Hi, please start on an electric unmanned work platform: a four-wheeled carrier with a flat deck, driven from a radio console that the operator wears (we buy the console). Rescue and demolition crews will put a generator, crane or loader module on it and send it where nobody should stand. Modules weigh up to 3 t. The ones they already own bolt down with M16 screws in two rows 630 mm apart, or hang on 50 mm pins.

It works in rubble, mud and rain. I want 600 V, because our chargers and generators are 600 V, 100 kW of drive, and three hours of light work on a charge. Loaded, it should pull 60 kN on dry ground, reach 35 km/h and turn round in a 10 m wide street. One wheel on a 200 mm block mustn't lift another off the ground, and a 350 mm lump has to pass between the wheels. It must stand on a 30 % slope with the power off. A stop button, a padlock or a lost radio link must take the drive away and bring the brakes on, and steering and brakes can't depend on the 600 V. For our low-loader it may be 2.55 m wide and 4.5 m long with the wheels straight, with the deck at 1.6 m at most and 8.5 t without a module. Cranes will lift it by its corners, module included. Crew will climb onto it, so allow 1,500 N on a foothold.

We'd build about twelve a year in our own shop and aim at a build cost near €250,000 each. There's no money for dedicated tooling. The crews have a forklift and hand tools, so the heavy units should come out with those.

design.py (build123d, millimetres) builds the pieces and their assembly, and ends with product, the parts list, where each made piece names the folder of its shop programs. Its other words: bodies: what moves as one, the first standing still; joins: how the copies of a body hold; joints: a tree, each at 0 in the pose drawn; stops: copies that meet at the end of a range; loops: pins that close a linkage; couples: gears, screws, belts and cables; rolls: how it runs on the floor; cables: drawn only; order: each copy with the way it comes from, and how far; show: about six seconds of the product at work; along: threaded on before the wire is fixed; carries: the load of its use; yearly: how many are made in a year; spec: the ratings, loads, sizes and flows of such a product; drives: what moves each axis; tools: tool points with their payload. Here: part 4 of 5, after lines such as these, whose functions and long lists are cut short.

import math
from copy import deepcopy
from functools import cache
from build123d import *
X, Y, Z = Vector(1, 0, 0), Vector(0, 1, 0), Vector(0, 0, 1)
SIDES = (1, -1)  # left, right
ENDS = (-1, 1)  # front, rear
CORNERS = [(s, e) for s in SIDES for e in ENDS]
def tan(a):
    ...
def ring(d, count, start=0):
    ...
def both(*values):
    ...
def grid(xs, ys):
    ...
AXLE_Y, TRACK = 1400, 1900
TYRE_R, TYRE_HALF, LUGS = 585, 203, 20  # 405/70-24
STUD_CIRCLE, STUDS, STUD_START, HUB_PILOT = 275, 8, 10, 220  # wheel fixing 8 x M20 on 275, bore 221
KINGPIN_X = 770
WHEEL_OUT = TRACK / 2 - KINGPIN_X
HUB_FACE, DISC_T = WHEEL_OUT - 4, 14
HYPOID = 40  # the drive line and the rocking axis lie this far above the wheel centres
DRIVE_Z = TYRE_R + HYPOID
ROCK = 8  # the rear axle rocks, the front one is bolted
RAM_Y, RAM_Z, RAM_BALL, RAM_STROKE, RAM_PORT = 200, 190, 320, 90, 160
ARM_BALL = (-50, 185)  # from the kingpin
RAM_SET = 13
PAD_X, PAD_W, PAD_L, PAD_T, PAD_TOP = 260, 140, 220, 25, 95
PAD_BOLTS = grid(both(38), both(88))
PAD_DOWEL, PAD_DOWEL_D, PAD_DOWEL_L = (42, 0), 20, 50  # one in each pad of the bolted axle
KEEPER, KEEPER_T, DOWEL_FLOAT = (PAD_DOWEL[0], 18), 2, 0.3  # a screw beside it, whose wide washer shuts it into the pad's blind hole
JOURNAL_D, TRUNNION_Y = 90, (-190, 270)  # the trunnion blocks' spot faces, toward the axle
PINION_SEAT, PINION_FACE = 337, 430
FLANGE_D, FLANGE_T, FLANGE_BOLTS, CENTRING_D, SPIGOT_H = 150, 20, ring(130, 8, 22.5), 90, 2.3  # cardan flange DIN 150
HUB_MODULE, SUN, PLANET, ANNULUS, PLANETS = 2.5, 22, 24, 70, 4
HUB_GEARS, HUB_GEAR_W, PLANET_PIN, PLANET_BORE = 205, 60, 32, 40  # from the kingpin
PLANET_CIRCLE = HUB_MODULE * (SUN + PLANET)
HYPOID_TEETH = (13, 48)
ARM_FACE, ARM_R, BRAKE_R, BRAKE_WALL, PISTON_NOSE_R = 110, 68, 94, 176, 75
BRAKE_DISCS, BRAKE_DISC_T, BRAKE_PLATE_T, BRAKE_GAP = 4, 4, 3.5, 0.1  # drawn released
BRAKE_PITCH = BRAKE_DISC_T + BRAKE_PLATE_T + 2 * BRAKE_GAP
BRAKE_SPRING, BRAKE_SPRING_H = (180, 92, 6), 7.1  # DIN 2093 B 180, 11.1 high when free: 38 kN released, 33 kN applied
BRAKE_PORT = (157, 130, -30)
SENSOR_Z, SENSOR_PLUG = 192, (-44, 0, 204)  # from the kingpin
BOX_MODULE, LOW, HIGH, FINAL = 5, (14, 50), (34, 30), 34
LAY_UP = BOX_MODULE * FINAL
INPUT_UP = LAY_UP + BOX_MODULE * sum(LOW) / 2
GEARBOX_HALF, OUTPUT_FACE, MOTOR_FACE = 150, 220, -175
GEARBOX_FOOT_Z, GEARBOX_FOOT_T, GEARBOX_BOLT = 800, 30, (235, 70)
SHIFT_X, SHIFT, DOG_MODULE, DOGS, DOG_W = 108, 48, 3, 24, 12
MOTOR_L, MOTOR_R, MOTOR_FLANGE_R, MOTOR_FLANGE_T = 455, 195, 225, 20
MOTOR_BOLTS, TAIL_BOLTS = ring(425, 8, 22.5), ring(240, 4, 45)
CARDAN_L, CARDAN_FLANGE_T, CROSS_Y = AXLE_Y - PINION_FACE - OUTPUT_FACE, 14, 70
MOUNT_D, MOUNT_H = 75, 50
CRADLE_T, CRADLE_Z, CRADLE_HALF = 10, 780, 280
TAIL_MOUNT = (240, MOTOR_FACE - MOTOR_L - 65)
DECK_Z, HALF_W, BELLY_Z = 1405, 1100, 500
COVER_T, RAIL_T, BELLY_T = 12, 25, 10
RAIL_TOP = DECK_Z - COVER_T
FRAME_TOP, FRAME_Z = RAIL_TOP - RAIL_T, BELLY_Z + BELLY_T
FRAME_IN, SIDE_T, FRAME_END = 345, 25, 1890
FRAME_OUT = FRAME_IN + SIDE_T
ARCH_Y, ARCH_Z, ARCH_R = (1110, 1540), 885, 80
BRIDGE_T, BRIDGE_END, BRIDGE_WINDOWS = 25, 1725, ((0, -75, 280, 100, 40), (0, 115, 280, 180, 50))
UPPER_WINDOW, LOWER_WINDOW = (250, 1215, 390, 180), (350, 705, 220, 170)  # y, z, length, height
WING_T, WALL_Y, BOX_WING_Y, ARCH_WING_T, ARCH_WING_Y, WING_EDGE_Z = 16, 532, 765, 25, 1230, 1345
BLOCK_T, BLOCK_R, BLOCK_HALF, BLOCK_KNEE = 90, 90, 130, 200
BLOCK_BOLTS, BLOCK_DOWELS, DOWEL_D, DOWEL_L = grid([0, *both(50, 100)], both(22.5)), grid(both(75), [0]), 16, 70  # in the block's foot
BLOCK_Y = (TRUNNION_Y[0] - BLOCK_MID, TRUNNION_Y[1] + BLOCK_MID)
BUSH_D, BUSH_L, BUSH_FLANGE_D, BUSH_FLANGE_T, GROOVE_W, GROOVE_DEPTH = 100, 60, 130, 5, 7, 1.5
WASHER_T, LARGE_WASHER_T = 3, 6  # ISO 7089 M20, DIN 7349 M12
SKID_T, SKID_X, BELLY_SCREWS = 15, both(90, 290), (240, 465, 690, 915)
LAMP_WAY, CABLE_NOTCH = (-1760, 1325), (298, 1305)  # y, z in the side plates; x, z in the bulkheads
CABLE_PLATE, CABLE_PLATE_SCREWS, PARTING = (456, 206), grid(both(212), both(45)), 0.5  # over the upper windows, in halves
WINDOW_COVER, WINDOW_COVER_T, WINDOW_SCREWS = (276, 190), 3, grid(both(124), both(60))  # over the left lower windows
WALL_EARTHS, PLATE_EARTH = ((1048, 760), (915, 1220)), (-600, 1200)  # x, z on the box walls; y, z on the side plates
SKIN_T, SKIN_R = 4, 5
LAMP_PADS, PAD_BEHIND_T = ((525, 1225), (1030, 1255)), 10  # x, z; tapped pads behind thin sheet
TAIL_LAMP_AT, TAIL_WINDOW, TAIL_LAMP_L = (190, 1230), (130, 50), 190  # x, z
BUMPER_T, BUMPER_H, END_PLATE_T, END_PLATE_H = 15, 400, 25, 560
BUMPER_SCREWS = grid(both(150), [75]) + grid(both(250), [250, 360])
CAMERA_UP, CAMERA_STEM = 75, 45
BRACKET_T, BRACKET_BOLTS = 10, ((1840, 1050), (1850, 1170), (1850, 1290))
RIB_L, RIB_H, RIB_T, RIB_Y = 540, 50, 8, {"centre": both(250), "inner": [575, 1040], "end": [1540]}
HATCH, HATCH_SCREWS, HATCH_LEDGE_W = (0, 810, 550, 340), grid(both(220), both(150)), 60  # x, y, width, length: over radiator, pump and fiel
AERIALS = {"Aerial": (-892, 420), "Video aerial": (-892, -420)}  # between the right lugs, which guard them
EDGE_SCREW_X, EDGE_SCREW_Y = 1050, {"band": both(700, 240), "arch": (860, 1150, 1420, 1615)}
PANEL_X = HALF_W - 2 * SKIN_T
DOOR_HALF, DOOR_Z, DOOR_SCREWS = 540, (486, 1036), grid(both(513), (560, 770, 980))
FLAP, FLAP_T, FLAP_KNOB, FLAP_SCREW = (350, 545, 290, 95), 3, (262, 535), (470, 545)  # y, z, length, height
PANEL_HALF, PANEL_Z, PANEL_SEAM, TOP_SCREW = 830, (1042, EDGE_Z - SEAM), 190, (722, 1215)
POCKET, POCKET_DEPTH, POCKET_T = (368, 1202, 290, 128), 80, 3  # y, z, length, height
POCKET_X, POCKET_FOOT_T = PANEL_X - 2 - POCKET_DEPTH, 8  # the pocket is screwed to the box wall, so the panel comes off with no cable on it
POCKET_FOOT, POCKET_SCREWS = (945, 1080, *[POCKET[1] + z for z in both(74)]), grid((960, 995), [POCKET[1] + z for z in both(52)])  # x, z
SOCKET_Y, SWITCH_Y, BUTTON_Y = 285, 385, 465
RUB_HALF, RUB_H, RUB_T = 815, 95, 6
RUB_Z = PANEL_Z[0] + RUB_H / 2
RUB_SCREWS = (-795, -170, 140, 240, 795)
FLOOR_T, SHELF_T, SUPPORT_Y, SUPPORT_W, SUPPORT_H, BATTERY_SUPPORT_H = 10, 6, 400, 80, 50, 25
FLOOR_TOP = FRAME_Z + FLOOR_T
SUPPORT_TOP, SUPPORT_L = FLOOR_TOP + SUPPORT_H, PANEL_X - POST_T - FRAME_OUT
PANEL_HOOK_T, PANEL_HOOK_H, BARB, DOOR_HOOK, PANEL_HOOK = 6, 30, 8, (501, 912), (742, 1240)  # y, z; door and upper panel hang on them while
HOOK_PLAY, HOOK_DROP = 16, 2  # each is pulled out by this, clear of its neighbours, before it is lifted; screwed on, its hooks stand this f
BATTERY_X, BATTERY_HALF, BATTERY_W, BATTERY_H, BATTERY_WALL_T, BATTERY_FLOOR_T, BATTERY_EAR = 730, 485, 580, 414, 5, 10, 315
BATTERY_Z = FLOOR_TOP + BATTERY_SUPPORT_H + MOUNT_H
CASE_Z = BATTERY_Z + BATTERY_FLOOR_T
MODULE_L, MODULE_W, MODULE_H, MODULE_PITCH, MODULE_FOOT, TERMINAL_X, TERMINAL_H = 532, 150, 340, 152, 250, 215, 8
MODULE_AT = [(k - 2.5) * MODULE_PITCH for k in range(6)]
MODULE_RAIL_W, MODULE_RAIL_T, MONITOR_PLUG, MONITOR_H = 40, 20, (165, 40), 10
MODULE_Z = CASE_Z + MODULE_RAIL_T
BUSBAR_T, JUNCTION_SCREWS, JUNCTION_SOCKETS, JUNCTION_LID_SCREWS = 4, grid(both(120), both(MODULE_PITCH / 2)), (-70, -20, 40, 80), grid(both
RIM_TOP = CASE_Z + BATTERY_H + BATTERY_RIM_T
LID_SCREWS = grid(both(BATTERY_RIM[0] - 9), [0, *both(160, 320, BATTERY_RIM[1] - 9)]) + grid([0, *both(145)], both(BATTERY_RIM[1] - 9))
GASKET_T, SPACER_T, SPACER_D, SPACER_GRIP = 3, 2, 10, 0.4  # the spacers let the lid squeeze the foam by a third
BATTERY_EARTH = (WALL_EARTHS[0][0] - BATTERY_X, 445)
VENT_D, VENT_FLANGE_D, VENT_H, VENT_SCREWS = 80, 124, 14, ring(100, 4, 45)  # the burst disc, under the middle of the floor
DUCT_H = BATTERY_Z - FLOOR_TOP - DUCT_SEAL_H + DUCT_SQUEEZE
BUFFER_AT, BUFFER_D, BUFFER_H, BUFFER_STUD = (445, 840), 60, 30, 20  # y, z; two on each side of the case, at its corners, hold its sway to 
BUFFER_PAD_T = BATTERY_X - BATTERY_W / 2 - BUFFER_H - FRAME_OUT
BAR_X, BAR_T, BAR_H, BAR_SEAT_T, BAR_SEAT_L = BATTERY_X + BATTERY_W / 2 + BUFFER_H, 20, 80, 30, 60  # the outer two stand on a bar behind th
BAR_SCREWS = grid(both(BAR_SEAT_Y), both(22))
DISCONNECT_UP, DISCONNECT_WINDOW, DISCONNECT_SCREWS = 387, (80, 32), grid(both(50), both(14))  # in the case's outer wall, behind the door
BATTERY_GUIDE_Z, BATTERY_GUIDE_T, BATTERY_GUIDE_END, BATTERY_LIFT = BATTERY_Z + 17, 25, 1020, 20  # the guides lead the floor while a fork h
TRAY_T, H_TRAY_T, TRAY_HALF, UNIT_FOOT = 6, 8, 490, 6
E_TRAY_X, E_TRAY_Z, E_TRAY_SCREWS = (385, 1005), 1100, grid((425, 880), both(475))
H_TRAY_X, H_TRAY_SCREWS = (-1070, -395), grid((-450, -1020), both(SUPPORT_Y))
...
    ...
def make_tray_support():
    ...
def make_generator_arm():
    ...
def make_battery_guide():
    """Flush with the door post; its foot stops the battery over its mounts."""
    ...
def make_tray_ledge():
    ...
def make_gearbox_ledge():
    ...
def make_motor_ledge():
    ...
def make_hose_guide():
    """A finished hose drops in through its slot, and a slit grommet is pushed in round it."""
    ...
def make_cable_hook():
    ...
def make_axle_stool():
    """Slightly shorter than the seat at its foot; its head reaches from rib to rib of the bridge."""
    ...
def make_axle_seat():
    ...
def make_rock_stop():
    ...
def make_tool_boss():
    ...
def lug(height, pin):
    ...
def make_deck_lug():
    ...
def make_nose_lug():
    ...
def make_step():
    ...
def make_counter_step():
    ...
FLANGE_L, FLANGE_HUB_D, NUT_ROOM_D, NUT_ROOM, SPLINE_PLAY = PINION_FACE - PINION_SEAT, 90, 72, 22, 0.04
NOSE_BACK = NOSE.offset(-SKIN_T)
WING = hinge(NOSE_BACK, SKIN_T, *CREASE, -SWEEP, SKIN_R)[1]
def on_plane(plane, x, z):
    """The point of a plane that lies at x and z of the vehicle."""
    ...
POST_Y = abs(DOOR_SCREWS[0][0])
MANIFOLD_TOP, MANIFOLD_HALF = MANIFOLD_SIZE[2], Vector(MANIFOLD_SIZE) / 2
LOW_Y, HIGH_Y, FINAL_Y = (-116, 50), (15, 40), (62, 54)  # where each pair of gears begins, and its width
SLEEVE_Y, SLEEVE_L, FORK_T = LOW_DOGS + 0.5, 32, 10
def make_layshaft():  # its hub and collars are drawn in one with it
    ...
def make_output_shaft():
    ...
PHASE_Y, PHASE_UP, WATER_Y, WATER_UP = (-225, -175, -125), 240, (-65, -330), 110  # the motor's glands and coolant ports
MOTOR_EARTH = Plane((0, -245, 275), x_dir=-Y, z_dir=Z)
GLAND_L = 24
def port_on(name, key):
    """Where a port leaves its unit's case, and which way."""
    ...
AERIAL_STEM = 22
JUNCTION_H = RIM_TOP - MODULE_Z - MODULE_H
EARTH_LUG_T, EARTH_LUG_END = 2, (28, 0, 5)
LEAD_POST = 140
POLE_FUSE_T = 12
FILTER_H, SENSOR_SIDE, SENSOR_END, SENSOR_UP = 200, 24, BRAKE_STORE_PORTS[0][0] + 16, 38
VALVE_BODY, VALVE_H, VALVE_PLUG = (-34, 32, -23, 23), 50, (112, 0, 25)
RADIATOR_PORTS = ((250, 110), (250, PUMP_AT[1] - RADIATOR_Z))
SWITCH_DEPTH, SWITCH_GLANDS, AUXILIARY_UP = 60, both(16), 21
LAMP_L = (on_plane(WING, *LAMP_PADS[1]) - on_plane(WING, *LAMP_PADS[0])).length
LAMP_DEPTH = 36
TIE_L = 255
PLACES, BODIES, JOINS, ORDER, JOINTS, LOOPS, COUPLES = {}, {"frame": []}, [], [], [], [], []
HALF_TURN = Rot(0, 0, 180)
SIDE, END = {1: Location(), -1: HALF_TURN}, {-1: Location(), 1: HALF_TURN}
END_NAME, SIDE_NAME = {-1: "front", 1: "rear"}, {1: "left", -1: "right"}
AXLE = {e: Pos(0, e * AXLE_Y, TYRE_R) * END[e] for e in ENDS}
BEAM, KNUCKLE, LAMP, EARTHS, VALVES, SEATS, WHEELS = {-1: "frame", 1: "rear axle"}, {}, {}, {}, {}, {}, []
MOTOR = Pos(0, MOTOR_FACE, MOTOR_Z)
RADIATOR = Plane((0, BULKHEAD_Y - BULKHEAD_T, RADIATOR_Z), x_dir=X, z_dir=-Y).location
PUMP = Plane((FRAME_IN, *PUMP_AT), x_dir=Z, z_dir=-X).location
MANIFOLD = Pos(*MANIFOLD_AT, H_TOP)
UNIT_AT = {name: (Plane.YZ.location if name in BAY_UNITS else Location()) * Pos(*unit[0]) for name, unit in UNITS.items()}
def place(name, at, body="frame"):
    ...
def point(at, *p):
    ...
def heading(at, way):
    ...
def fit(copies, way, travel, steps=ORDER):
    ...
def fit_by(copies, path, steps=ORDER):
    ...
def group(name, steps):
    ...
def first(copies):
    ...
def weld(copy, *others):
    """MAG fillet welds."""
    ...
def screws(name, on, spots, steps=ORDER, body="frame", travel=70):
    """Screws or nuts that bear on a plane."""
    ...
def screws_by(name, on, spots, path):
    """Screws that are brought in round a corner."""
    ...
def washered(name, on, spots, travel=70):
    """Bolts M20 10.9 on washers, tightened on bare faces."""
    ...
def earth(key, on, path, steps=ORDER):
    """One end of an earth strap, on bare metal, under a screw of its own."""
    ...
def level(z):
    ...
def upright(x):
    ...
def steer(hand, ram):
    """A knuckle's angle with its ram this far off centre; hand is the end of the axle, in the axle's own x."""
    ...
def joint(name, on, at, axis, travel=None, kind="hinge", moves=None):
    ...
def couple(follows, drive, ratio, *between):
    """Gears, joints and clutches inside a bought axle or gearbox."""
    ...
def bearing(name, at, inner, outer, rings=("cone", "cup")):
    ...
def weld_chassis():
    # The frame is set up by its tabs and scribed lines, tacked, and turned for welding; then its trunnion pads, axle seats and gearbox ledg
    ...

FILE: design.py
def fit_axles():
    joint("rock", "frame", (0, AXLE_Y, DRIVE_Z), Y, [-ROCK, ROCK], moves="rear axle")
    hangers = []
    for e in ENDS:
        at, beam, offset = AXLE[e], BEAM[e], -e * RAM_SET
        cage = joint(f"{END_NAME[e]} differential", beam, at.position, X)
        rod = f"{END_NAME[e]} ram"
        joint(f"{END_NAME[e]} steering", beam, point(at, offset, RAM_Y, RAM_Z), X, [-RAM_STROKE - RAM_SET, RAM_STROKE - RAM_SET], "slide", rod)
        pinion, crown = place("Pinion", at * level(HYPOID), "drive line"), place("Crown wheel", at, cage)
        couple(cage, "traction", HYPOID_TEETH[0] / HYPOID_TEETH[1], crown, pinion)
        ram = [place("Ram barrel", at * Pos(0, RAM_Y, RAM_Z), beam), place("Ram rod", at * Pos(offset, RAM_Y, RAM_Z), rod)]
        parts = [place("Axle centre", at, beam), pinion, crown, *ram, place("Differential cage", at, cage), *[place("Spider gear", at * Rot(a, 0, 0), cage) for a in (0, 180)],
                 *bearing("Pinion bearing", at * along(124, HYPOID).location, "drive line", beam), *bearing("Pinion bearing", at * facing((0, 252, HYPOID), -Y).location, "drive line", beam),
                 place("Pinion seal", at * facing((0, PINION_SEAT - 2, HYPOID), -Y).location, beam)]
        for s in SIDES:
            hand, corner = -e * s, f"{END_NAME[e]} {SIDE_NAME[s]}"
            arm, angle = at * SIDE[hand], steer(hand, offset)
            k = KNUCKLE[s, e] = arm * Pos(KINGPIN_X, 0) * Rot(0, 0, angle)
            spin = heading(k, s * X)
            kingpin = joint(f"{corner} kingpin", beam, k.position, Z, sorted(steer(hand, end) - angle for end in both(RAM_STROKE)), moves=f"{corner} knuckle")
            knuckle = f"{corner} knuckle"
            sun, wheel = joint(f"{corner} sun", knuckle, point(k, 100, 0, 0), spin), joint(f"{corner} wheel", knuckle, point(k, WHEEL_OUT, 0, 0), spin)
            inner, outer = point(at, hand * RAM_BALL + offset, RAM_Y, RAM_Z), point(k, ARM_BALL[0], hand * ARM_BALL[1], RAM_Z)
            link = joint(f"{corner} track rod", rod, inner, Z, [-15, 15])
            LOOPS.append({"between": [link, knuckle], "at": list(outer), "axis": list(Z), "type": "ball"})
            shaft, sun_shaft, carrier, annulus = place("Half shaft", arm, cage), place("Sun shaft", k, sun), place("Planet carrier", k, wheel), place("Ring gear", k, knuckle)
            couple(sun, cage, 1, sun_shaft, shaft)  # a constant-velocity joint
            couple(wheel, sun, SUN / (SUN + ANNULUS), carrier, sun_shaft)
            parts += [place("Axle arm", arm, beam), place("Hub", k, wheel), shaft, sun_shaft, carrier, annulus, place("Side gear", arm, cage), *bearing("Cage bearing", arm * across(80).location, cage, beam),
                      *[place("Brake plate", arm * across(ARM_FACE + BRAKE_PITCH * n).location, beam) for n in range(BRAKE_DISCS + 1)],
                      *[place("Brake disc", arm * across(ARM_FACE + BRAKE_PLATE_T + BRAKE_GAP + BRAKE_PITCH * n).location, cage) for n in range(BRAKE_DISCS)],
                      place("Brake cylinder", arm, beam), place("Brake piston", arm, beam), place("Brake spring", arm * across(BRAKE_WALL - BRAKE_SPRING_H).location, beam), place("Shaft seal", arm * facing((KINGPIN_X - 75, 0, 0), -X).location, beam),
                      *[place("Kingpin bush", arm * Pos(KINGPIN_X, 0) * Rot(a, 0, 0), beam) for a in (0, 180)], *[place("Kingpin", k * Rot(a, 0, 0), knuckle) for a in (0, 180)],
                      place("Knuckle" if hand > 0 else "Counter knuckle", k, knuckle), place("Track rod", Plane(inner, x_dir=outer - inner, z_dir=Z), link), place("Hub seal", k * across(86).location, wheel),
                      *bearing("Wheel bearing", k * across(96).location, knuckle, wheel), *bearing("Wheel bearing", k * facing((192, 0, 0), -X).location, knuckle, wheel)]
            for n, (y, z) in enumerate(ring(PLANET_CIRCLE, PLANETS)):
                planet = joint(f"{corner} planet {n + 1}", wheel, point(k, HUB_GEARS + HUB_GEAR_W / 2, y, z), spin)
                parts += [place("Needle cage", k * across(HUB_GEARS, y, z).location, wheel), place("Planet", k * Pos(0, y, z) * Rot(360 / PLANETS * n * (1 + SUN / PLANET), 0, 0), planet)]
                couple(planet, wheel, -ANNULUS / PLANET, parts[-1], annulus)
            if s > 0:
                parts += [*[place(name, arm * Pos(KINGPIN_X, 0), beam) for name in ("Sensor bracket", "Angle sensor")], place("Sensor rotor", k, knuckle)]
        steps = first(parts)
        if e > 0:
            for y, way in zip(TRUNNION_Y, (-Y, Y)):
                seat = at * Plane((0, y, HYPOID), x_dir=-way.Y * X, z_dir=way).location
                hanger, bush = place("Trunnion block", seat), place("Trunnion bush", seat)
                JOINS.append([bush, hanger, "press"])
                hangers.append(hanger)
                own = first(hanger)
                fit(bush, -heading(at, way), 90, own)
                fit(place("Grease nipple", seat * facing((0, -BLOCK_R, BUSH_L / 2), -Y).location), -Z, 40, own)
                fit(group(hanger.lower(), own), heading(at, way), 250, steps)
        fit(place("Pinion flange", at * along(PINION_SEAT, HYPOID).location, "drive line"), -e * Y, 120, steps)
        screws("Pinion nut", at * along(PINION_FACE - NUT_ROOM, HYPOID).location, [(0, 0)], steps, "drive line")
        fit_by(group(f"{END_NAME[e]} axle", steps), [5 * e * Y, -600 * Z])
    bridge_top = AXLE[1] * level(ARCH_Z + BRIDGE_T - TYRE_R)
    for hanger, y in zip(hangers, BLOCK_Y):  # the dowels line the two bushes up, and take the axle's push
        JOINS.extend([dowel, hanger, "press"] for dowel in screws("Dowel", bridge_top * Pos(0, y, -DOWEL_L), BLOCK_DOWELS, travel=500))
    washered("Trunnion bolt", bridge_top, under_bridge(BLOCK_BOLTS), 500)
    for s, seat in SEATS.items():  # a dowel in each pad takes the blow of a rock
        top, over = Pos(s * PAD_X, -AXLE_Y, TYRE_R + PAD_TOP + PAD_T) * SIDE[s], [60 * Z, -300 * Y]
        JOINS.append([fit_by(place("Pad dowel", top * Pos(*PAD_DOWEL, -PAD_DOWEL_L)), over), seat, "press"])
        screws_by("Keeper washer", top, [KEEPER], over)
        screws_by("Screw M8x16", top * level(KEEPER_T), [KEEPER], over)
    washered("Axle bolt", Pos(0, -AXLE_Y, TYRE_R + PAD_TOP - PAD_T) * Rot(180, 0, 0), [p for x in both(PAD_X) for p in shifted((x, 0), PAD_BOLTS)])
    for e in ENDS:
        bolt_flange(AXLE[e] * Pos(0, PINION_FACE, HYPOID))


def bolt_flange(at):
    bolts = [at * along(CARDAN_FLANGE_T).location * Pos(*p) for p in FLANGE_BOLTS]
    for s in SIDES:
        fit_by([place("Bolt M12x30", b, "drive line") for b in bolts if s * b.position.X > 0], [32 * heading(at, Y), 150 * s * X, -400 * Z])


def fit_drive():
    joint("traction", "frame", (0, 0, DRIVE_Z), Y, moves="drive line")
    out, lay, top = (level(DRIVE_Z + up) for up in (0, LAY_UP, INPUT_UP))
    joint("layshaft", "frame", lay.position, Y)
    joint("rotor", "frame", top.position, Y)
    for name, (y, width) in (("low wheel", LOW_Y), ("high wheel", HIGH_Y)):
        joint(name, "frame", point(lay, 0, y + width / 2, 0), Y)
    joint("range shift", "frame", point(lay, SHIFT_X, GEARBOX_HALF, 0), Y, [0, SHIFT], "slide", "shift fork")
    joint("dog sleeve", "layshaft", point(lay, 0, SLEEVE_Y + SLEEVE_L / 2, 0), Y, [0, SHIFT], "slide")
    output, layshaft, low_wheel, high_wheel = place("Output shaft", out, "drive line"), place("Layshaft", lay, "layshaft"), place("Low wheel", lay, "low wheel"), place("High wheel", lay, "high wheel")
    input_shaft, sleeve, fork, shifter = place("Input shaft", top, "rotor"), place("Dog sleeve", lay, "dog sleeve"), place("Shift fork", lay, "shift fork"), place("Shift actuator", lay * Pos(SHIFT_X, 0))
    couple("layshaft", "traction", -1, layshaft, output)
    couple("low wheel", "layshaft", 1, low_wheel, layshaft)  # through the sleeve's dogs
    couple("rotor", "low wheel", -LOW[1] / LOW[0], input_shaft, low_wheel)
    couple("high wheel", "rotor", -HIGH[0] / HIGH[1], high_wheel, input_shaft)
    couple("dog sleeve", "range shift", 1, sleeve, fork)  # the fork runs in the sleeve's groove
    steps = first([place("Gearbox front", out), place("Gearbox rear", out), output, layshaft, low_wheel, high_wheel, input_shaft, sleeve, fork, shifter,
                   *[c for at, body in ((out, "drive line"), (lay, "layshaft"), (top, "rotor")) for e in ENDS for c in bearing("Gearbox bearing", at * facing((0, e * 120, 0), e * Y).location, body, "frame")],
                   *[place("Output seal", out * facing((0, e * (GEARBOX_HALF + 12), 0), -e * Y).location) for e in ENDS]])
    stator, rotor = place("Stator", MOTOR), place("Rotor", MOTOR, "rotor")
    fit([place("Motor housing", MOTOR), stator, rotor, place("Resolver", MOTOR * along(-MOTOR_L - 20).location),
         *[c for y in (-30, 6 - MOTOR_L) for c in bearing("Motor bearing", MOTOR * along(y).location, "rotor", "frame", ("inner", "outer"))]], -Y, 120, steps)
    screws("Motor bolt", MOTOR * Plane.XZ.offset(MOTOR_FLANGE_T).location, MOTOR_BOLTS, steps)
    tail = MOTOR * Plane.XZ.offset(MOTOR_L).location
    fit(place("Motor cradle", tail), -Y, 120, steps)
    screws("Bolt M12x30", tail * level(CRADLE_T), TAIL_BOLTS, steps)
    tail_mounts = grid(both(TAIL_MOUNT[0]), TAIL_MOUNT[1:])
    screws("Rubber mount", level(CRADLE_Z - MOUNT_H), tail_mounts)
    fit(group("drive unit", steps), Z, 1000)
    washered("Bolt M20x55", level(GEARBOX_FOOT_Z + GEARBOX_FOOT_T), grid(both(GEARBOX_BOLT[0]), both(GEARBOX_BOLT[1])))
    screws("Mount bolt", level(CRADLE_Z + CRADLE_T), tail_mounts)
    earth("motor", MOTOR * MOTOR_EARTH.location, [300 * Z])
    earth("side plate", Plane((FRAME_IN, *PLATE_EARTH), x_dir=Y, z_dir=-X).location, [-100 * X, 400 * Z])
    for e in ENDS:
        near = Pos(0, e * OUTPUT_FACE, DRIVE_Z) * SIDE[e]
        far = near * Pos(0, CARDAN_L) * HALF_TURN
        fit_by([place(name, at * Pos(0, y), "drive line") for at, last in ((near, "Cardan tube"), (far, "Slip yoke")) for name, y in (("Flange yoke", 0), ("Cardan cross", CROSS_Y), (last, CROSS_Y))], [5 * e * Y, -400 * Z])
        bolt_flange(near)


def fit_cable_ways():
    for y in both(GUIDE_Y):
        screws_by("Grommet", Plane.XZ.offset(y).location, GUIDE_HOLES, [-40 * Y, -300 * Z])
    for name, (s, e, keys) in CABLE_PLATES.items():
        at = upright(FRAME_OUT if s > 0 else -FRAME_OUT - GUIDE_T)
        steps = first(place(name, at))
        fit([place(kind, at * Pos(y, z)) for y, z, kind in map(CABLE_WAYS.get, keys)], Z, 200, steps)
        fit(place(name + " top", at), Z, 200, steps)
        fit(group(name.lower(), steps), s * X, 800)
        screws("Screw M8x20", SIDE[s] * upright(FRAME_OUT + GUIDE_T), [(s * y, z) for y, z in window_screws(UPPER_WINDOW, CABLE_PLATE_SCREWS, e)], travel=800)
    for e in ENDS:
        at = Plane((FRAME_IN, e * LOWER_WINDOW[0], LOWER_WINDOW[1]), x_dir=-Y, z_dir=-X).location
        fit_by(place("Window cover", at), [-30 * X, -400 * Z])
        screws_by("Screw M6x12", at * level(WINDOW_COVER_T), WINDOW_SCREWS, [-30 * X, -400 * Z])
    for s in SIDES:
        fit(place("Long grommet", upright(FRAME_IN if s > 0 else -FRAME_OUT) * Pos(*LAMP_WAY)), s * X, 800)
    for key, (x, z) in zip(("battery wall", "tray wall"), WALL_EARTHS):
        earth(key, Plane((x, WALL_Y - WING_T / 2, z), x_dir=-Z, z_dir=-Y).location, [-40 * Y, 400 * X])


def fit_cooling():
    fit_by([place("Radiator", RADIATOR), place("Fan", RADIATOR)], [-150 * Y, 700 * Z])
    screws_by("Screw M8x16", RADIATOR * level(4), RADIATOR_BOLTS, [-150 * Y, 700 * Z])
    fit_by(place("Coolant pump", PUMP), [-200 * X, 700 * Z])
    screws_by("Screw M8x16", PUMP * level(4), grid(PUMP_BOLTS, [0]), [-200 * X, 700 * Z])
    for name in BAY_UNITS:
        fit_by(place(name, UNIT_AT[name]), [200 * X, 700 * Z])
        screws_by("Screw M6x12", UNIT_AT[name] * level(UNIT_FOOT), unit_screws(name), [200 * X, 700 * Z])


def fit_battery():
    battery, top_face = Pos(BATTERY_X, 0, BATTERY_Z), Pos(BATTERY_X, 0, MODULE_Z + MODULE_H)
    battery_mounts = grid([BATTERY_X + x for x in both(BATTERY_EAR)], both(SUPPORT_Y))
    screws("Rubber mount", level(BATTERY_Z - MOUNT_H), battery_mounts)
    screws("Buffer", upright(FRAME_OUT + BUFFER_PAD_T), grid(both(BUFFER_AT[0]), BUFFER_AT[1:]))
    JOINS.append([fit(place("Duct seal", Pos(BATTERY_X, 0, FLOOR_TOP + DUCT_H)), Z, 60), "Vent duct-1", "press"])
    floor = place("Battery floor", battery)
    steps, walls, sides = first(floor), [], {s: Pos(BATTERY_X, 0, CASE_Z) * SIDE[s] * upright(BATTERY_W / 2 - BATTERY_WALL_T) for s in SIDES}
    fit([weld(place("Module rail", Pos(BATTERY_X + x, 0, CASE_Z)), floor) for x in both(MODULE_FOOT)], Z, 100, steps)
    for name, side in zip(("Disconnect wall", "Battery wall"), sides.values()):
        walls.append(fit(weld(place(name, side), floor, *walls), Z, 500, steps))
    rim = fit(weld(place("Battery rim", Pos(BATTERY_X, 0, CASE_Z + BATTERY_H)), *walls), Z, 100, steps)
    fit(place("Vent", battery), -Z, 60, steps)
    screws("Vent screw", battery * level(BATTERY_FLOOR_T), VENT_SCREWS, steps, travel=500)
    fit([place("Battery module", Pos(BATTERY_X, y, MODULE_Z) * Rot(0, 0, 180 * k)) for k, y in enumerate(MODULE_AT)], Z, 500, steps)  # plus faces minus
    screws("Screw M8x20", Pos(BATTERY_X, 0, MODULE_Z + 12), grid(both(MODULE_FOOT), MODULE_AT), steps, travel=500)
    links = [((-1) ** k * TERMINAL_X, y + MODULE_PITCH / 2) for k, y in enumerate(MODULE_AT[:-1]) if y + MODULE_PITCH / 2]  # the service disconnect is the middle link
    pack_ends = grid([-TERMINAL_X], (MODULE_AT[0], MODULE_AT[-1]))
    fit([*[place("Busbar", top_face * Pos(x, y, TERMINAL_H)) for x, y in links], *[place("Cable lug", top_face * Pos(x, y, TERMINAL_H)) for x, y in pack_ends]], Z, 120, steps)
    fit_by(place("Disconnect base", top_face), [-40 * X, 200 * Z], steps)
    screws("Lid screw", sides[1] * Pos(0, DISCONNECT_UP, BATTERY_WALL_T), DISCONNECT_SCREWS, steps)
    screws("Screw M8x16", top_face * level(TERMINAL_H + BUSBAR_T), grid(both(TERMINAL_X), MODULE_AT), steps, travel=120)
    box = fit(place("Junction box", top_face), Z, 120, steps)
    screws("Screw M6x12", top_face * level(UNIT_FOOT), JUNCTION_SCREWS, steps, travel=120)
    seal = Pos(BATTERY_X, 0, RIM_TOP)
    for name, seat in (("Lid gasket", rim), ("Socket gasket", box)):
        JOINS.append([fit(place(name, seal), Z, 60, steps), seat, "glue"])  # self-adhesive
    screws("Spacer", seal, LID_SCREWS + JUNCTION_LID_SCREWS, steps)
    fit(place("Battery lid", seal * level(SPACER_T)), Z, 120, steps)
    screws("Lid screw", seal * level(SPACER_T + SKIN_T), LID_SCREWS + JUNCTION_LID_SCREWS, steps)
    earth("battery", Pos(BATTERY_X, 0, CASE_Z) * Pos(*BATTERY_EARTH) * Rot(0, 0, 90), [500 * Z], steps)
    fit(place("Disconnect plug", top_face), X, 80, steps)
    fit_by(group("battery", steps), [BATTERY_LIFT * Z, 900 * X])
    for name, z in (("Large washer", CASE_Z), ("Bolt M12x30", CASE_Z + LARGE_WASHER_T)):
        screws(name, level(z), battery_mounts[:2], travel=900)  # with the window covers off, a ratchet reaches these from the bay too
        screws_by(name, level(z), battery_mounts[2:], [60 * Z, 200 * X])
    bar = upright(BAR_X) * Pos(0, BUFFER_AT[1])
    steps = first(place("Buffer bar", bar))
    screws("Buffer", bar * Rot(180, 0, 0), grid(both(BUFFER_AT[0]), [0]), steps)
    fit(group("outer buffers", steps), X, 200)
    screws("Bar screw", bar * level(BAR_T), BAR_SCREWS)


def fit_electronics():
    steps = first(place("Electronics tray", level(E_TRAY_Z)))
    fit([place(name, UNIT_AT[name]) for name in E_UNITS], Z, 200, steps)
    screws("Screw M6x12", level(E_TOP + UNIT_FOOT), E_UNIT_SCREWS, steps, travel=200)
    board = Pos(*BOARD_AT, E_TOP)
    fit(place("Board case", board), Z, 200, steps)
    screws("Screw M6x12", board * level(UNIT_FOOT), CASE_FEET, steps, travel=200)
    screws("Standoff", board * level(CASE_FLOOR), BOARD_HOLES, steps, travel=200)
    fit(place("Stop board", board * level(CASE_FLOOR + STANDOFF_H)), Z, 200, steps)
    screws("Board screw", board * level(CASE_FLOOR + STANDOFF_H + BOARD_T), BOARD_HOLES, steps, travel=200)
    fit(place("Case lid", board * level(BOARD_CASE[2])), Z, 200, steps)
    screws("Case screw", board * level(BOARD_CASE[2] + CASE_LID_T), CASE_POSTS, steps, travel=200)
    earth("tray", Pos(*TRAY_EARTH, E_TOP) * Rot(0, 0, 90), [200 * Z], steps)
    fit(group("electronics", steps), X, 900)
    screws_by("Screw M8x16", level(E_TOP), E_TRAY_SCREWS, [180 * Z, 800 * X])

def fit_hydraulics():
    own = first(place("Manifold", MANIFOLD))
    for _, _, at, way, _, _ in THREADS["Manifold"]:
        if not way.Z:
            screws("Hose fitting" if way.X else "Port plug", MANIFOLD * facing(at, -way).location, [(0, 0)], own, travel=100)
    for y in VALVE_Y:
        seat, steers = MANIFOLD * Pos(0, y, MANIFOLD_TOP), y in STEERING_VALVES
        if steers:
            fit(place("Shock valve", seat), Z, 150, own)
        VALVES[y] = seat * level(SHOCK_H * steers)
        fit(place("Steering valve" if steers else "Brake valve" if y in BRAKE_VALVES else "Dump valve", VALVES[y]), Z, 150, own)
        screws("Stack screw" if steers else "Valve screw", VALVES[y] * level(VALVE_GRIP), VALVE_BOLTS, own, travel=150)
    steps = first(place("Hydraulic tray", level(SUPPORT_TOP)))
    fit(group("valve block", own), Z, 250, steps)
    screws("Manifold screw", MANIFOLD * level(-H_TRAY_T) * Rot(0, 180, 0), MANIFOLD_BOLTS, steps)
    units = {"Power unit": POWER_AT, "Accumulator": ACCUMULATOR_AT, "Brake accumulator": BRAKE_STORE_AT, "Oil filter": FILTER_AT, "Fuse box": UNITS["Fuse box"][0][:2]}
    fit([place(name, Pos(*at, H_TOP)) for name, at in units.items()], Z, 400, steps)
    screws("Screw M6x12", level(H_TOP + UNIT_FOOT), H_UNIT_SCREWS, steps, travel=400)
    fit(place("Battery seat", level(H_TOP)), Z, 300, steps)
    screws("Screw M6x12", level(H_TOP + TRAY_T), SEAT_SCREWS, steps, travel=300)
    fit([place("Lead battery", Pos(*at, H_TOP) * SIDE[s]) for s, at in zip(SIDES, LEAD_AT)], Z, 300, steps)
    ties = grid([LEAD_AT[0][0]], TIE_Y)
    screws("Tie rod", level(SUPPORT_TOP + TIE_L), ties, steps, travel=300)
    fit(place("Battery strap", Pos(LEAD_AT[0][0], 0, H_TOP + LEAD_SIZE[2])), Z, 100, steps)
    screws("Lock nut", level(H_TOP + LEAD_SIZE[2] + TRAY_T), ties, steps)
    poles = [Pos(x + dx, y, H_TOP + LEAD_SIZE[2] + TERMINAL_H) * Rot(0, 0, angle) for s, (x, y) in zip(SIDES, LEAD_AT) for dx, angle in ((-LEAD_POST, 180), (LEAD_POST, 90 * s))]
    plus = poles.pop(2)
    fit(place("Pole fuse", plus), Z, 100, steps)
    for at, screw, hood in [*[(at, "Screw M8x16", "Pole cover") for at in poles], (plus * level(POLE_FUSE_T), "Fuse bolt", "Fuse cover")]:
        fit(place("Cable lug", at), Z, 100, steps)
        head = fit(place(screw, at * level(BUSBAR_T)), Z, 100, steps)
        JOINS.append([fit(place(hood, at), Z, 100, steps), head, "press"])
    fit(group("hydraulics", steps), -X, 900)
    screws_by("Tray screw", level(H_TOP), H_TRAY_SCREWS, [275 * Z, -800 * X])


def fit_body():
    for e in ENDS:
        belly = Pos(0, 0, FRAME_Z) * END[e] * Rot(180, 0, 0)
        fit(place("Belly plate", belly), -Z, 300)
        screws("Cover screw", belly * level(BELLY_T), SUNK["Belly plate"][1])
        face = END[e] * NOSE_BACK.location
        fit(place("Bumper plate" if e < 0 else "Rear bumper plate", face * level(-BUMPER_T)), e * Y, 400)
        screws("Bumper screw", face, BUMPER_SCREWS)
        screws("Camera", face, [(0, CAMERA_UP)])
        name, pad, lamp, span = ("Nose", "Lamp pad", "Lamp", LAMP_L) if e < 0 else ("Tail", "Tail pad", "Tail lamp", TAIL_LAMP_L)
        panel = place(name, face)
        steps = first(panel)
        fit([weld(place(f"{name} bracket", Pos(s * (FRAME_OUT + BRACKET_T / 2), 0) * SIDE[e] * upright(-BRACKET_T / 2)), panel) for s in SIDES], -e * Y, 300, steps)
        for s in SIDES:
            if e < 0:
                a, b, inward = (Vector(s * v.X, v.Y, v.Z) for v in (*[on_plane(WING, *p) for p in LAMP_PADS], -WING.z_dir))
                LAMP[s, e] = Plane(a, x_dir=b - a, z_dir=inward).location
            else:
                LAMP[s, e] = face * Pos(-s * TAIL_LAMP_AT[0] - span / 2, slope(TAIL_LAMP_AT[1])) * Rot(180, 0, 0)
            fit([weld(place(pad, LAMP[s, e] * Pos(x, 0)), panel) for x in (0, span)], heading(LAMP[s, e], Z), 200, steps)
        for s in SIDES:
            fit(place(lamp, LAMP[s, e]), heading(LAMP[s, e], Z), 200, steps)
            screws("Screw M6x12", LAMP[s, e] * level(PAD_BEHIND_T + 4), [(0, 0), (span, 0)], steps)
        fit(group(f"{END_NAME[e]} panel", steps), e * Y, 500)
        for s in SIDES:
            screws("Bolt M12x30", SIDE[s] * upright(FRAME_OUT + BRACKET_T), [(s * e * y, z) for y, z in BRACKET_BOLTS])
    skid = level(BELLY_Z) * Rot(180, 0, 0)
    fit(place("Skid plate", skid), -Z, 300)
    screws("Skid screw", skid * level(SKID_T), SUNK["Skid plate"][1])
    for s in SIDES:
        def hook(y, z):
            return place("Panel hook", SIDE[s] * Pos(PANEL_X, y, z) * Plane.XZ.offset(-PANEL_HOOK_T / 2).location)

        pocket, wall = SIDE[s] * upright(POCKET_X) * Pos(*POCKET[:2]), SIDE[s] * Plane.XZ.offset(WING_T / 2 - WALL_Y).location
        box = place("Pocket", pocket)
        steps = first(box)
        fit(weld(place("Pocket foot", wall), box), s * Y, 100, steps)
        for front, back, y, depth in (("Stop button", "Stop contacts", BUTTON_Y, 0), ("Switch handle", "Lock-out contacts" if s > 0 else "Main switch", SWITCH_Y, 0), ("Power socket", "Socket nut", SOCKET_Y, -8)):
            fit(place(front, pocket * Pos(y - POCKET[0], 0, POCKET_T)), s * X, 200, steps)
            fit(place(back, pocket * Pos(y - POCKET[0], 0, depth)), -s * X, 100, steps)
        fit(group(f"{SIDE_NAME[s]} pocket", steps), s * X, 300)
        fit_by([place("Screw M8x25", wall * Pos(x, z, -WING_T) * Rot(180, 0, 0)) for x, z in POCKET_SCREWS], [60 * s * Y, 300 * s * X])
        fit([place(name, SIDE[s] * upright(PANEL_X + SKIN_T)) for name in ("Side band", *[f"{SIDE_NAME[s].title()} {END_NAME[e]} arch" for e in ENDS])], s * X, 200)
        screws("Panel screw", SIDE[s] * level(RAIL_TOP + SKIN_T), grid([EDGE_SCREW_X], [*EDGE_SCREW_Y["band"], *both(*EDGE_SCREW_Y["arch"])]))
        skin, unhook = SIDE[s] * upright(PANEL_X), [(HOOK_PLAY - 1) * s * X, BARB * Z, 300 * s * X]
        panel = place("Short panel", skin)
        steps = first(panel)
        fit(weld(hook(*PANEL_HOOK), panel), -s * X, 100, steps)
        fit(place("Rub rail", skin * Pos(0, RUB_Z, SKIN_T)), s * X, 100, steps)
        panel = fit(place("Long panel", skin), -s * X, 200, steps)
        fit(weld(hook(-PANEL_HOOK[0], PANEL_HOOK[1]), panel), -s * X, 100, steps)
        screws("Rail screw", skin * level(SKIN_T + RUB_T), grid(RUB_SCREWS, [RUB_Z]), steps)
        screws("Lock nut", skin * Rot(180, 0, 0), grid(RUB_SCREWS, [-RUB_Z]), steps)
        fit_by(group(f"{SIDE_NAME[s]} upper panel", steps), unhook)
        screws("Rail screw", skin * level(SKIN_T + RUB_T), grid(both(POST_Y), [RUB_Z]))
        screws("Panel screw", skin * level(SKIN_T), grid(both(TOP_SCREW[0]), TOP_SCREW[1:]))
        door = place("Door", skin)
        steps = first(door)
        fit([weld(place("Flap pad", skin * Pos(*at, -PAD_BEHIND_T)), door) for at in (FLAP_KNOB, FLAP_SCREW)], -s * X, 100, steps)
        fit([weld(hook(y, DOOR_HOOK[1]), door) for y in both(DOOR_HOOK[0])], -s * X, 100, steps)
        fit_by(group(f"{SIDE_NAME[s]} door", steps), unhook)
        screws("Panel screw", skin * level(SKIN_T), DOOR_SCREWS)
        fit(place("Drain flap", skin * level(SKIN_T)), s * X, 100)
        screws("Panel screw", skin * level(SKIN_T + FLAP_T), [FLAP_SCREW])
        screws("Flap knob", skin * level(SKIN_T + FLAP_T), [FLAP_KNOB])
    for name, turned in [("Centre cover", END[-1]), *[(name, END[e]) for name in ("Inner cover", "End cover") for e in ENDS]]:
        lid = place(name, turned * level(RAIL_TOP))
        steps = first(lid)
        fit([weld(place("Cover rib", turned * Pos(0, y, RAIL_TOP) * Plane.XZ.offset(-RIB_T / 2).location), lid) for y in RIB_Y[name.split()[0].lower()]], -Z, 100, steps)
        hatch = turned * Pos(*HATCH[:2], RAIL_TOP)
        if name == "Inner cover":
            fit([weld(place("Hatch ledge", hatch * END[e] * level(-COVER_T)), lid) for e in ENDS], -Z, 100, steps)
        if name == "Centre cover":
            for aerial, at in AERIALS.items():
                screws(aerial, level(DECK_Z), [at], steps)
                screws("Aerial nut", Pos(*at, RAIL_TOP) * Rot(180, 0, 0), [(0, 0)], steps)
        fit(group(lid.lower(), steps), Z, 250)
        screws("Cover screw", turned * level(DECK_Z), SUNK[name][1])
        if name == "Inner cover":
            fit(place("Hatch", hatch), Z, 100)
            screws("Cover screw", hatch * level(COVER_T), HATCH_SCREWS)


def fit_wheels():
    for s, e in CORNERS:
        wheel, at = f"{END_NAME[e]} {SIDE_NAME[s]} wheel", KNUCKLE[s, e] * Pos(WHEEL_OUT, 0)
        WHEELS.append([wheel, place("Tyre", at, wheel)])
        fit([WHEELS[-1][1], place("Rim", at, wheel)], heading(at, X), 600)
        screws("Wheel nut", KNUCKLE[s, e] * across(HUB_FACE + DISC_T).location, ring(STUD_CIRCLE, STUDS, STUD_START), body=wheel, travel=250)


# Screws that go into tapped holes are set with medium thread locker, which is not drawn
for stage in (weld_chassis, fit_drive, fit_axles, fit_cable_ways, fit_cooling, fit_battery, fit_electronics, fit_hydraulics, fit_body, fit_wheels):
    stage()


# ---------------------------------------------------------------- Cables and hoses
# Ties hold the cables to hooks and trays, and clips hold the coolant hoses on their spigots; they are left out
CABLES = []
ORANGE, LEAD, PLUS, SIGNAL, EARTH, WATER, OIL = "#f07812 plastic", "black plastic", "red plastic", "grey plastic", "#7fae2e plastic", "#2456a8 rubber", "black rubber"
BEND, HOSE_BEND = 4.5, 3.5  # radius in diameters, where there is room


def cable(d, finish, *corners):
    """Straight runs with rounded corners. A corner is a point on the frame, or [body, point]."""
    bodies, spots = zip(*[(c[0], Vector(c[1])) if isinstance(c, list) else ("frame", Vector(c)) for c in corners])
    legs = [b - a for a, b in zip(spots, spots[1:])]
    wanted = [0, *[(HOSE_BEND if d == WATER_HOSE else BEND) * d * tan(u.get_angle(v) / 2) for u, v in zip(legs, legs[1:])], 0]
    share = [1, *[min(1, (leg.length - 1) / max(a + b, 1)) for leg, a, b in zip(legs, wanted, wanted[1:])], 1]
    reach = [w * min(a, b) for w, a, b in zip(wanted, share, share[1:])]
    CABLES.append({"d": d, "finish": finish, "through": [[bodies[k + end], list(spots[k + end] + leg.normalized() * reach[k + end] * (1 - 2 * end)), list(leg.normalized())] for k, leg in enumerate(legs) for end in (0, 1)]})


def out_of(at, way, lead):
    """A cable's end, and its first corner straight ahead of it."""
    return [Vector(at), Vector(at) + way * lead]


def port(name, key, lead=0):
    at, way, _ = port_on(name, key)
    tip = point(UNIT_AT[name], *(at + way * GLAND_L))
    return out_of(tip, heading(UNIT_AT[name], way), lead) if lead else [tip]


def terminal(key, lead):
    """From its plug on the stop board up, and out through its gland."""
    x, edge, _ = TERMINALS[key]
    case = Pos(*BOARD_AT, E_TOP)
    return [point(case, x, edge * y, z) for y, z in ((HEADER_Y, CASE_FLOOR + STANDOFF_H + BOARD_T + HEADER_H), (HEADER_Y, CASE_GLAND_Z), (BOARD_CASE[1] / 2 + GLAND_L + lead, CASE_GLAND_Z))]


def way_out(key, *xs):
    """Corners in line with a way through the cable plates."""
    return [Vector(x, *CABLE_WAYS[key][:2]) for x in xs]


def back(ends):
    return ends[::-1]


def at_height(spot, z):
    return Vector(spot.X, spot.Y, z)


def behind_pocket(s, y, depth, lead, up=0):
    return out_of((s * (POCKET_X - depth), s * y, POCKET[1] + up), -s * X, lead)


def lay_traction_cables():
    module_top = MODULE_Z + MODULE_H
    for key, y in zip("UVW", PHASE_Y):
        cable(18, ORANGE, *port("Inverter", key, 80), point(MOTOR, 245, y, PHASE_UP - 18), *back(out_of(point(MOTOR, 90, y, PHASE_UP), X, 70)))
    for key, x, e in zip(("plus", "minus"), JUNCTION_SOCKETS, ENDS):
        cable(18, ORANGE, *port("Distribution unit", key), *port("Inverter", key))
        cable(16, ORANGE, *port("Distribution unit", "battery " + key, 66), (BATTERY_X + x, 0, module_top + JUNCTION_H + 20))
        cable(16, ORANGE, *out_of((BATTERY_X + 60, e * (95 + GLAND_L), module_top + 35), e * Y, MODULE_AT[-1] - 95 - GLAND_L),
              *back(out_of((BATTERY_X - TERMINAL_X + 45, e * MODULE_AT[-1], module_top + TERMINAL_H + 9), X, 40)))
        plug = Vector(BATTERY_X - MONITOR_PLUG[0], e * MODULE_AT[-1] - MONITOR_PLUG[1], module_top + MONITOR_H)
        cable(5, SIGNAL, *out_of(plug, Z, 35), *back(out_of((BATTERY_X - 60, e * (95 + GLAND_L), module_top + 35), e * Y, 70)))
    for k, y in enumerate(MODULE_AT[:-1]):  # cell monitoring, from module to module
        plugs = [out_of((BATTERY_X + (-1) ** k * MONITOR_PLUG[0], y + step + (-1) ** k * MONITOR_PLUG[1], module_top + MONITOR_H), Z, 24) for step in (0, MODULE_PITCH)]
        cable(5, SIGNAL, *plugs[0], *back(plugs[1]))
    cable(20, ORANGE, *port("Distribution unit", "generator", 1100), *back(behind_pocket(-1, SOCKET_Y, 52, 200)))
    cable(18, ORANGE, *port("Distribution unit", "charge", 52), *back(behind_pocket(1, SOCKET_Y, 52, 52)))
    cable(10, ORANGE, *port("Distribution unit", "converter", 46), *back(port("Converter", "in", 66)))
    cable(8, SIGNAL, *port("Inverter", "resolver", 100), (260, -280, 1245), (260, -600, 1245), (0, -740, 1100), *back(out_of(point(MOTOR, 0, -MOTOR_L - 55, 0), -Y, 55)))


def lay_earth_straps():
    def lug(key, lead):
        return out_of(point(EARTHS[key], *EARTH_LUG_END), heading(EARTHS[key], X), lead)

    for key in ("battery", "tray"):
        start, end = lug(key, 1), lug(key + " wall", 1)
        cable(7, EARTH, start[0], at_height(end[0], start[0].Z), end[0])
    cable(7, EARTH, *lug("motor", 70), *back(lug("side plate", 55)))


def lay_24_volts():
    (x, near), (_, far) = LEAD_AT
    post = H_TOP + LEAD_SIZE[2] + TERMINAL_H + 9
    cable(14, LEAD, (x + LEAD_POST, near + 45, post), (x + LEAD_POST, far - 45, post))
    end = port("Fuse box", "minus", 60)
    cable(14, LEAD, (x - LEAD_POST - 45, near, post), (end[1].X, near, post), at_height(end[1], post), *back(end))
    live, switched = (behind_pocket(-1, SWITCH_Y + dy, SWITCH_DEPTH + GLAND_L, lead) for dy, lead in zip(SWITCH_GLANDS, (70, 100)))
    fused = post + POLE_FUSE_T
    cable(14, PLUS, (x - LEAD_POST - 45, far, fused), (-940, far, fused), (-940, 260, fused + 20), (-880, 200, 1060), (live[1].X, -270, 1060), *back(live))
    end = port("Fuse box", "plus", 330)
    cable(14, PLUS, *switched, (switched[1].X, -300, end[1].Z), *back(end))
    for key, finish, x, z in (("plus", PLUS, 190, 925), ("minus", LEAD, 130, 895)):
        end = port("Fuse box", "converter " + key)[0]
        cable(14, finish, *port("Converter", key), *way_out(key, end.X), end)
        start, end = port("Fuse box", "pump " + key)[0], Vector(POWER_AT[0] + x, POWER_AT[1], H_TOP + 225)
        cable(14, finish, start, at_height(start, z), at_height(end, z), end)
    start, end = out_of((ACCUMULATOR_AT[0], ACCUMULATOR_AT[1] + SENSOR_SIDE, H_TOP + SENSOR_UP), Y, 74), out_of((POWER_AT[0] + 130, POWER_AT[1] - 45, H_TOP + 200), -Y, 45)
    cable(6, SIGNAL, *start, at_height(start[1], 825), at_height(end[1], 825), *back(end))  # the pressure sensor sets the pump's speed
    start, end = port("Fuse box", "field", 70), port("Field module", "power", 60)
    cable(12, PLUS, *start, at_height(start[1], 865), (-450, start[1].Y, 865), (-450, 400, 715), (-215, 400, 715), (-215, end[1].Y, 900), *back(end))
    start, end = port("Fuse box", "control", 50), terminal("supply", 38)
    cable(8, PLUS, *start, at_height(start[1], 1240), (-620, CABLE_WAYS["control"][0], 1240), *way_out("control", -480, 500), at_height(end[-1], 1275), *back(end))


def lay_stop_loop_and_bus():
    for key, y in (("left stop", BUTTON_Y), ("lock-out", SWITCH_Y)):
        start, end = terminal(key, 30), behind_pocket(1, y, 44, 0)[0]
        cable(6, SIGNAL, *start, at_height(start[-1], 1262), (start[-1].X, y, 1262), (start[-1].X, y, end.Z), end)
    start, end = terminal("right stop", 64), behind_pocket(-1, BUTTON_Y, 44, 60)
    cable(6, SIGNAL, *start, at_height(start[-1], 1275), *way_out("stop", 500, -480), (-600, 200, 1310), at_height(end[1], 1310), *back(end))
    start, end = terminal("main switch", 90), behind_pocket(-1, SWITCH_Y, SWITCH_DEPTH + GLAND_L, 130, AUXILIARY_UP)
    cable(6, SIGNAL, *start, at_height(start[-1], 1275), *way_out("switch", 500, -480), (-620, 235, 1330), at_height(end[1], 1330), *back(end))
    start, end = terminal("sockets", 22), port("Distribution unit", "sockets", 60)
    cable(6, SIGNAL, *start, at_height(start[-1], end[1].Z), (end[1].X, start[-1].Y, end[1].Z), end[0])
    cable(6, SIGNAL, *terminal("receiver", 25), *back(port("Receiver", "relay", 25)))
    cable(8, PLUS, *terminal("controller", 30), *back(port("Controller", "supply", 30)))
    start = terminal("enable", 66)
    cable(6, SIGNAL, *start, (830, start[-1].Y, start[-1].Z), *back(port("Inverter", "enable", 30)))
    sockets = [Vector(BATTERY_X + x, 0, MODULE_Z + MODULE_H + JUNCTION_H + 20) for x in JUNCTION_SOCKETS[2:]]
    start = terminal("contactors", 28)
    cable(6, SIGNAL, *start, (sockets[1].X, start[-1].Y, start[-1].Z), at_height(sockets[1], start[-1].Z), sockets[1])
    start = terminal("valves", 36)
    cable(8, PLUS, *start, at_height(start[-1], 1275), *way_out("valves", 500, 260), (120, 200, 1120), *back(port("Field module", (1, 1), 50)))
    start, end = terminal("pump", 30), out_of((POWER_AT[0] + 190, POWER_AT[1] - 45, H_TOP + 200), -Y, 45)
    cable(6, SIGNAL, *start, at_height(start[-1], 1275), *way_out("pump", 500, -480), at_height(end[1], 1050), *back(end))
    start, end = port("Receiver", "aerial", 30), out_of((*AERIALS["Aerial"], DECK_Z - AERIAL_STEM), -Z, 108)
    cable(6, LEAD, *start, at_height(start[1], 1275), *way_out("aerial", 500, -500), *back(end))
    start, end = port("Controller", "radio", 28), port("Receiver", "bus", 28)
    cable(6, SIGNAL, *start, at_height(start[1], 1215), (824, -130, 1220), (824, 90, 1220), (824, end[1].Y, end[1].Z), *back(end))
    start, end = port("Controller", "bus", 28), port("Inverter", "control", 30)
    cable(6, SIGNAL, *start, at_height(start[1], end[1].Z), *back(end))
    start = port("Controller", "battery", 26)
    cable(6, SIGNAL, *start, (sockets[0].X + 10, -180, start[1].Z), at_height(sockets[0], start[1].Z), sockets[0])
    start, end = port("Distribution unit", "control", 136), port("Controller", "distribution", 34)
    cable(8, SIGNAL, *start, (end[1].X, start[1].Y, 1155), *back(end))
    start, end = port("Controller", "trunk", 46), port("Field module", (1, 0), 70)
    cable(12, LEAD, *start, at_height(start[1], 1275), (start[1].X, -240, 1275), *way_out("trunk", 500, 230), (60, 170, 1135), *back(end))


def lay_field_cables():
    for e in ENDS:
        def run(n, *corners):
            """From the module's upper row along the right wall, through the bulkhead's notch."""
            start = port("Field module", (1, 2 + n if e < 0 else 9 - n))[0]
            lane = at_height(start, CABLE_NOTCH[1] + 13 + 12 * n)
            cable(6, SIGNAL, start, lane, (lane.X, e * (1100 + 150 * n), lane.Z), *corners)

        def on_axle(x, y, z):
            return [BEAM[e], point(AXLE[e], -e * x, y, z)]

        plug, _, up = SENSOR_PLUG
        run(0, point(AXLE[e], -e * 60, -70, 520), on_axle(80, -75, 200), on_axle(170, -135, 105), on_axle(370, -135, 105), on_axle(440, 0, 85), on_axle(580, 0, 100), on_axle(620, 0, up), on_axle(KINGPIN_X + plug, 0, up))
        face = END[e] * NOSE_BACK.location
        start = port("Video transmitter", END_NAME[e])[0]
        lane = at_height(start, CABLE_NOTCH[1] + 25)
        cable(6, SIGNAL, start, lane, (lane.X, e * 1250, lane.Z), (0, e * 1750, 1130), *back(out_of(point(face, 0, CAMERA_UP, -CAMERA_STEM), -heading(face, Z), 28)))
        for n, s in enumerate(SIDES, 2):
            way = [(s * x, *LAMP_WAY) for x in (250, 520)] if e < 0 else [(s * TAIL_LAMP_AT[0], 1700, 1300)]
            run(n, *way, *back(out_of(point(LAMP[s, e], 60, 0, LAMP_DEPTH), heading(LAMP[s, e], Z), 50)))
    start, end = port("Field module", (1, 3))[0], port("Video transmitter", "supply", 70)
    lane = at_height(start, CABLE_NOTCH[1] + 25)
    cable(6, LEAD, start, lane, (lane.X, -540, lane.Z), (-285, -620, lane.Z - 15), *back(end))
    start, end = port("Video transmitter", "aerial", 60), out_of((*AERIALS["Video aerial"], DECK_Z - AERIAL_STEM), -Z, 120)
    cable(6, LEAD, *start, (-270, -380, 1180), (-450, -380, 1200), (-750, end[1].Y, end[1].Z), *back(end))
    lanes = [(-FRAME_IN + 25 + 12 * k, port("Field module", (-1, k), 60)) for k in range(7)]
    for (x, start), y in zip(lanes, reversed(VALVE_Y)):
        end = out_of(point(VALVES[y], *VALVE_PLUG), X, 25)
        turn_in = min(end[0].Y, -265)
        cable(6, SIGNAL, *start, (x, start[1].Y, 745), (x, turn_in, 745), (-390, turn_in, 745), *back(end))
    up = H_TOP + SENSOR_UP
    steering = out_of((ACCUMULATOR_AT[0], ACCUMULATOR_AT[1] - SENSOR_SIDE, up), -Y, 68)
    brake = [Vector(BRAKE_STORE_AT[0] + SENSOR_END, BRAKE_STORE_AT[1], up)]
    for (x, start), y, end in zip(lanes[5:], (-410, -430), (steering, brake)):  # the pressure sensors' cables pass between the hoses
        riser = Vector(-715, end[-1].Y, up)
        cable(6, SIGNAL, *start, (x, start[1].Y, 745), (x, -200, 745), (x, y, 772), (-450, y, 772), at_height(riser, 772), riser, *back(end))
    cable(6, SIGNAL, *port("Field module", (-1, 7), 50), (-200, 640, 850), *back(out_of((SHIFT_X, 280, DRIVE_Z + LAY_UP), Y, 120)))
    cable(6, LEAD, *port("Field module", (-1, 8), 50), (120, 720, 871), (200, 430, 871), *back(out_of(point(PUMP, 0, -80, 60), -Y, 50)))
    cable(8, LEAD, *port("Field module", (-1, 9), 50), (-150, 773, 871), *back(out_of(point(RADIATOR, 0, 0, 121), -Y, 60)))


def lay_coolant_hoses():
    """Pump, converter, inverter, motor, radiator."""
    motor = [point(MOTOR, 205, y, WATER_UP) for y in WATER_Y]
    upper, lower = (point(RADIATOR, *p, 90) for p in RADIATOR_PORTS)
    start, end = point(PUMP, 75, 38, 70), port("Converter", "water in", 196)
    cable(WATER_HOSE, WATER, start, at_height(start, end[1].Z), *back(end))
    cable(WATER_HOSE, WATER, *port("Converter", "water out", 156), *back(port("Inverter", "water in", 136)))
    cable(WATER_HOSE, WATER, *port("Inverter", "water out", 95), *back(out_of(motor[0], X, 56)))
    start = out_of(motor[1], X, 90)
    cable(WATER_HOSE, WATER, *start, (start[1].X, -250, 1010), (start[1].X, 200, 1010), (170, 420, 1010), (170, 620, 1180), *back(out_of(upper, -Y, 120)))
    cable(WATER_HOSE, WATER, *out_of(lower, -Y, 50), *back(out_of(point(PUMP, 0, 90, 60), Y, 50)))


def lay_oil_hoses():
    tip = MANIFOLD_HALF.X + 30
    for e, brake, steering in zip(ENDS, BRAKE_VALVES, STEERING_VALVES):
        def run(kind, way, *corners):
            """From a valve's port through the lower window, then along the bay."""
            start = out_of(point(MANIFOLD, tip, brake if kind == "brake" else steering, PORT_Z[way]), X, HOSE_END + 12)
            (x, z), y = HOSE_LANES[kind, way], start[0].Y
            cable(HOSE_D, OIL, *start, (-405, y, z), (x, y, z), (x, e * (640 if kind == "brake" else 770), z), *corners)

        def on_axle(*spots):
            return [[BEAM[e], point(AXLE[e], *p)] for p in spots]

        def axle_port(s, x, y, z):
            return on_axle((-e * s * x, y + 90, z), (-e * s * x, y, z))

        run("steering", "B", (-130, e * 830, 800), (210, e * 830, 800), *axle_port(1, RAM_PORT, RAM_Y + 70, RAM_Z))
        run("steering", "A", (-270, e * 900, 700), *axle_port(-1, RAM_PORT, RAM_Y + 70, RAM_Z))
        run("brake", "A", (-160, e * 880, 580), *axle_port(-1, *BRAKE_PORT))
        x, y, z = BRAKE_PORT  # a pipe joins both brakes of an axle; the last port bleeds them
        half = [(x, -y, z), (x, -y - 36, z), (x - 60, -y - 36, z - 35)]
        cable(8, OIL, *on_axle(*half, *[(-x, y, z) for x, y, z in back(half)]))
    # On the tray each hose stands in a free arch
    radius = BEND * HOSE_D
    lead = HOSE_END + radius
    feed = {key: out_of(point(MANIFOLD, -tip, y, GALLERY_Z[way]), -X, lead) for key, (y, way) in FEED_PORTS.items()}
    pump, drain = (Vector(POWER_AT[0] + x, POWER_AT[1], H_TOP + 200) for x in both(20))

    def on_foot(unit, at):
        return Vector(unit[0] + at[0], unit[1] + at[1], H_TOP + FOOT_H + NIPPLE_H)

    def arch(start, end):
        top = max(start[-1].Z + 2 * radius, end.Z + lead)
        cable(HOSE_D, OIL, *start, at_height(start[-1], top), at_height(end, top), end)

    arch([on_foot(FILTER_AT, FILTER_INLET)], pump)
    arch(feed["pump"], Vector(*FILTER_AT, H_TOP + FILTER_H))
    arch(feed["accumulator"], on_foot(ACCUMULATOR_AT, ACCUMULATOR_PORT))
    for key, at in zip(("brake charge", "brake feed"), BRAKE_STORE_PORTS):
        arch(feed[key], on_foot(BRAKE_STORE_AT, at))
    arch(feed["tank"], drain)


for stage in (lay_traction_cables, lay_earth_straps, lay_24_volts, lay_stop_loop_and_bus, lay_field_cables, lay_coolant_hoses, lay_oil_hoses):
    stage()


def copies(name, piece):
    return [at * piece for at in PLACES[name]]


if __name__ == "__main__":
    assembly = Compound(children=[
        *copies("Side plate", make_side_plate()),  # Side plate
        *copies("Bulkhead", make_bulkhead()),  # Bulkhead

        *copies("Axle bridge", make_axle_bridge()),  # Axle bridge
        *copies("Bridge rib", make_bridge_rib()),  # Bridge rib
        *copies("End plate", make_end_plate()),  # End plate
        *copies("Belly beam", make_belly_beam()),  # Belly beam
        *copies("Trunnion pad", make_trunnion_pad()),  # Trunnion pad
        *copies("Gearbox ledge", make_gearbox_ledge()),  # Gearbox ledge
        *copies("Motor ledge", make_motor_ledge()),  # Motor ledge
        *copies("Tool boss", make_tool_boss()),  # Tool boss
        *copies("Rock stop", make_rock_stop()),  # Rock stop
        *copies("Axle stool", make_axle_stool()),  # Axle stool
        *copies("Axle seat", make_axle_seat()),  # Axle seat
        *copies("Hose guide", make_hose_guide()),  # Hose guide
        *copies("Cable hook", make_cable_hook()),  # Cable hook
        *copies("Top rail", make_top_rail()),  # Top rail
        *copies("Cross rail", make_cross_rail()),  # Cross rail
        *copies("Box wall", make_box_wall()),  # Box wall
        *copies("Box wing", make_box_wing()),  # Box wing
        *copies("Arch wing", make_arch_wing()),  # Arch wing
        *copies("Lug wing", make_lug_wing()),  # Lug wing
        *copies("Shoulder floor", make_shoulder_floor()),  # Shoulder floor
        *copies("Hook rest", make_hook_rest()),  # Hook rest
        *copies("Battery guide", make_battery_guide()),  # Battery guide
        *copies("Buffer pad", make_buffer_pad()),  # Buffer pad
        *copies("Bar seat", make_bar_seat()),  # Bar seat
        *copies("Vent duct", make_vent_duct()),  # Vent duct
        *copies("Tray ledge", make_tray_ledge()),  # Tray ledge
        *copies("Box floor", make_box_floor()),  # Box floor
        *copies("Battery support", make_battery_support()),  # Battery support
        *copies("Edge rail", make_edge_rail()),  # Edge rail
        *copies("Deck lug", make_deck_lug()),  # Deck lug
        *copies("Nose lug", make_nose_lug()),  # Nose lug
        *copies("Door post", make_door_post()),  # Door post
        *copies("Counter step", make_counter_step()),  # Counter step
        *copies("Step", make_step()),  # Step
        *copies("Tray support", make_tray_support()),  # Tray support
        *copies("Generator arm", make_generator_arm()),  # Generator arm
        *copies("Output shaft", make_output_shaft()),  # Output shaft
        *copies("Layshaft", make_layshaft()),  # Layshaft
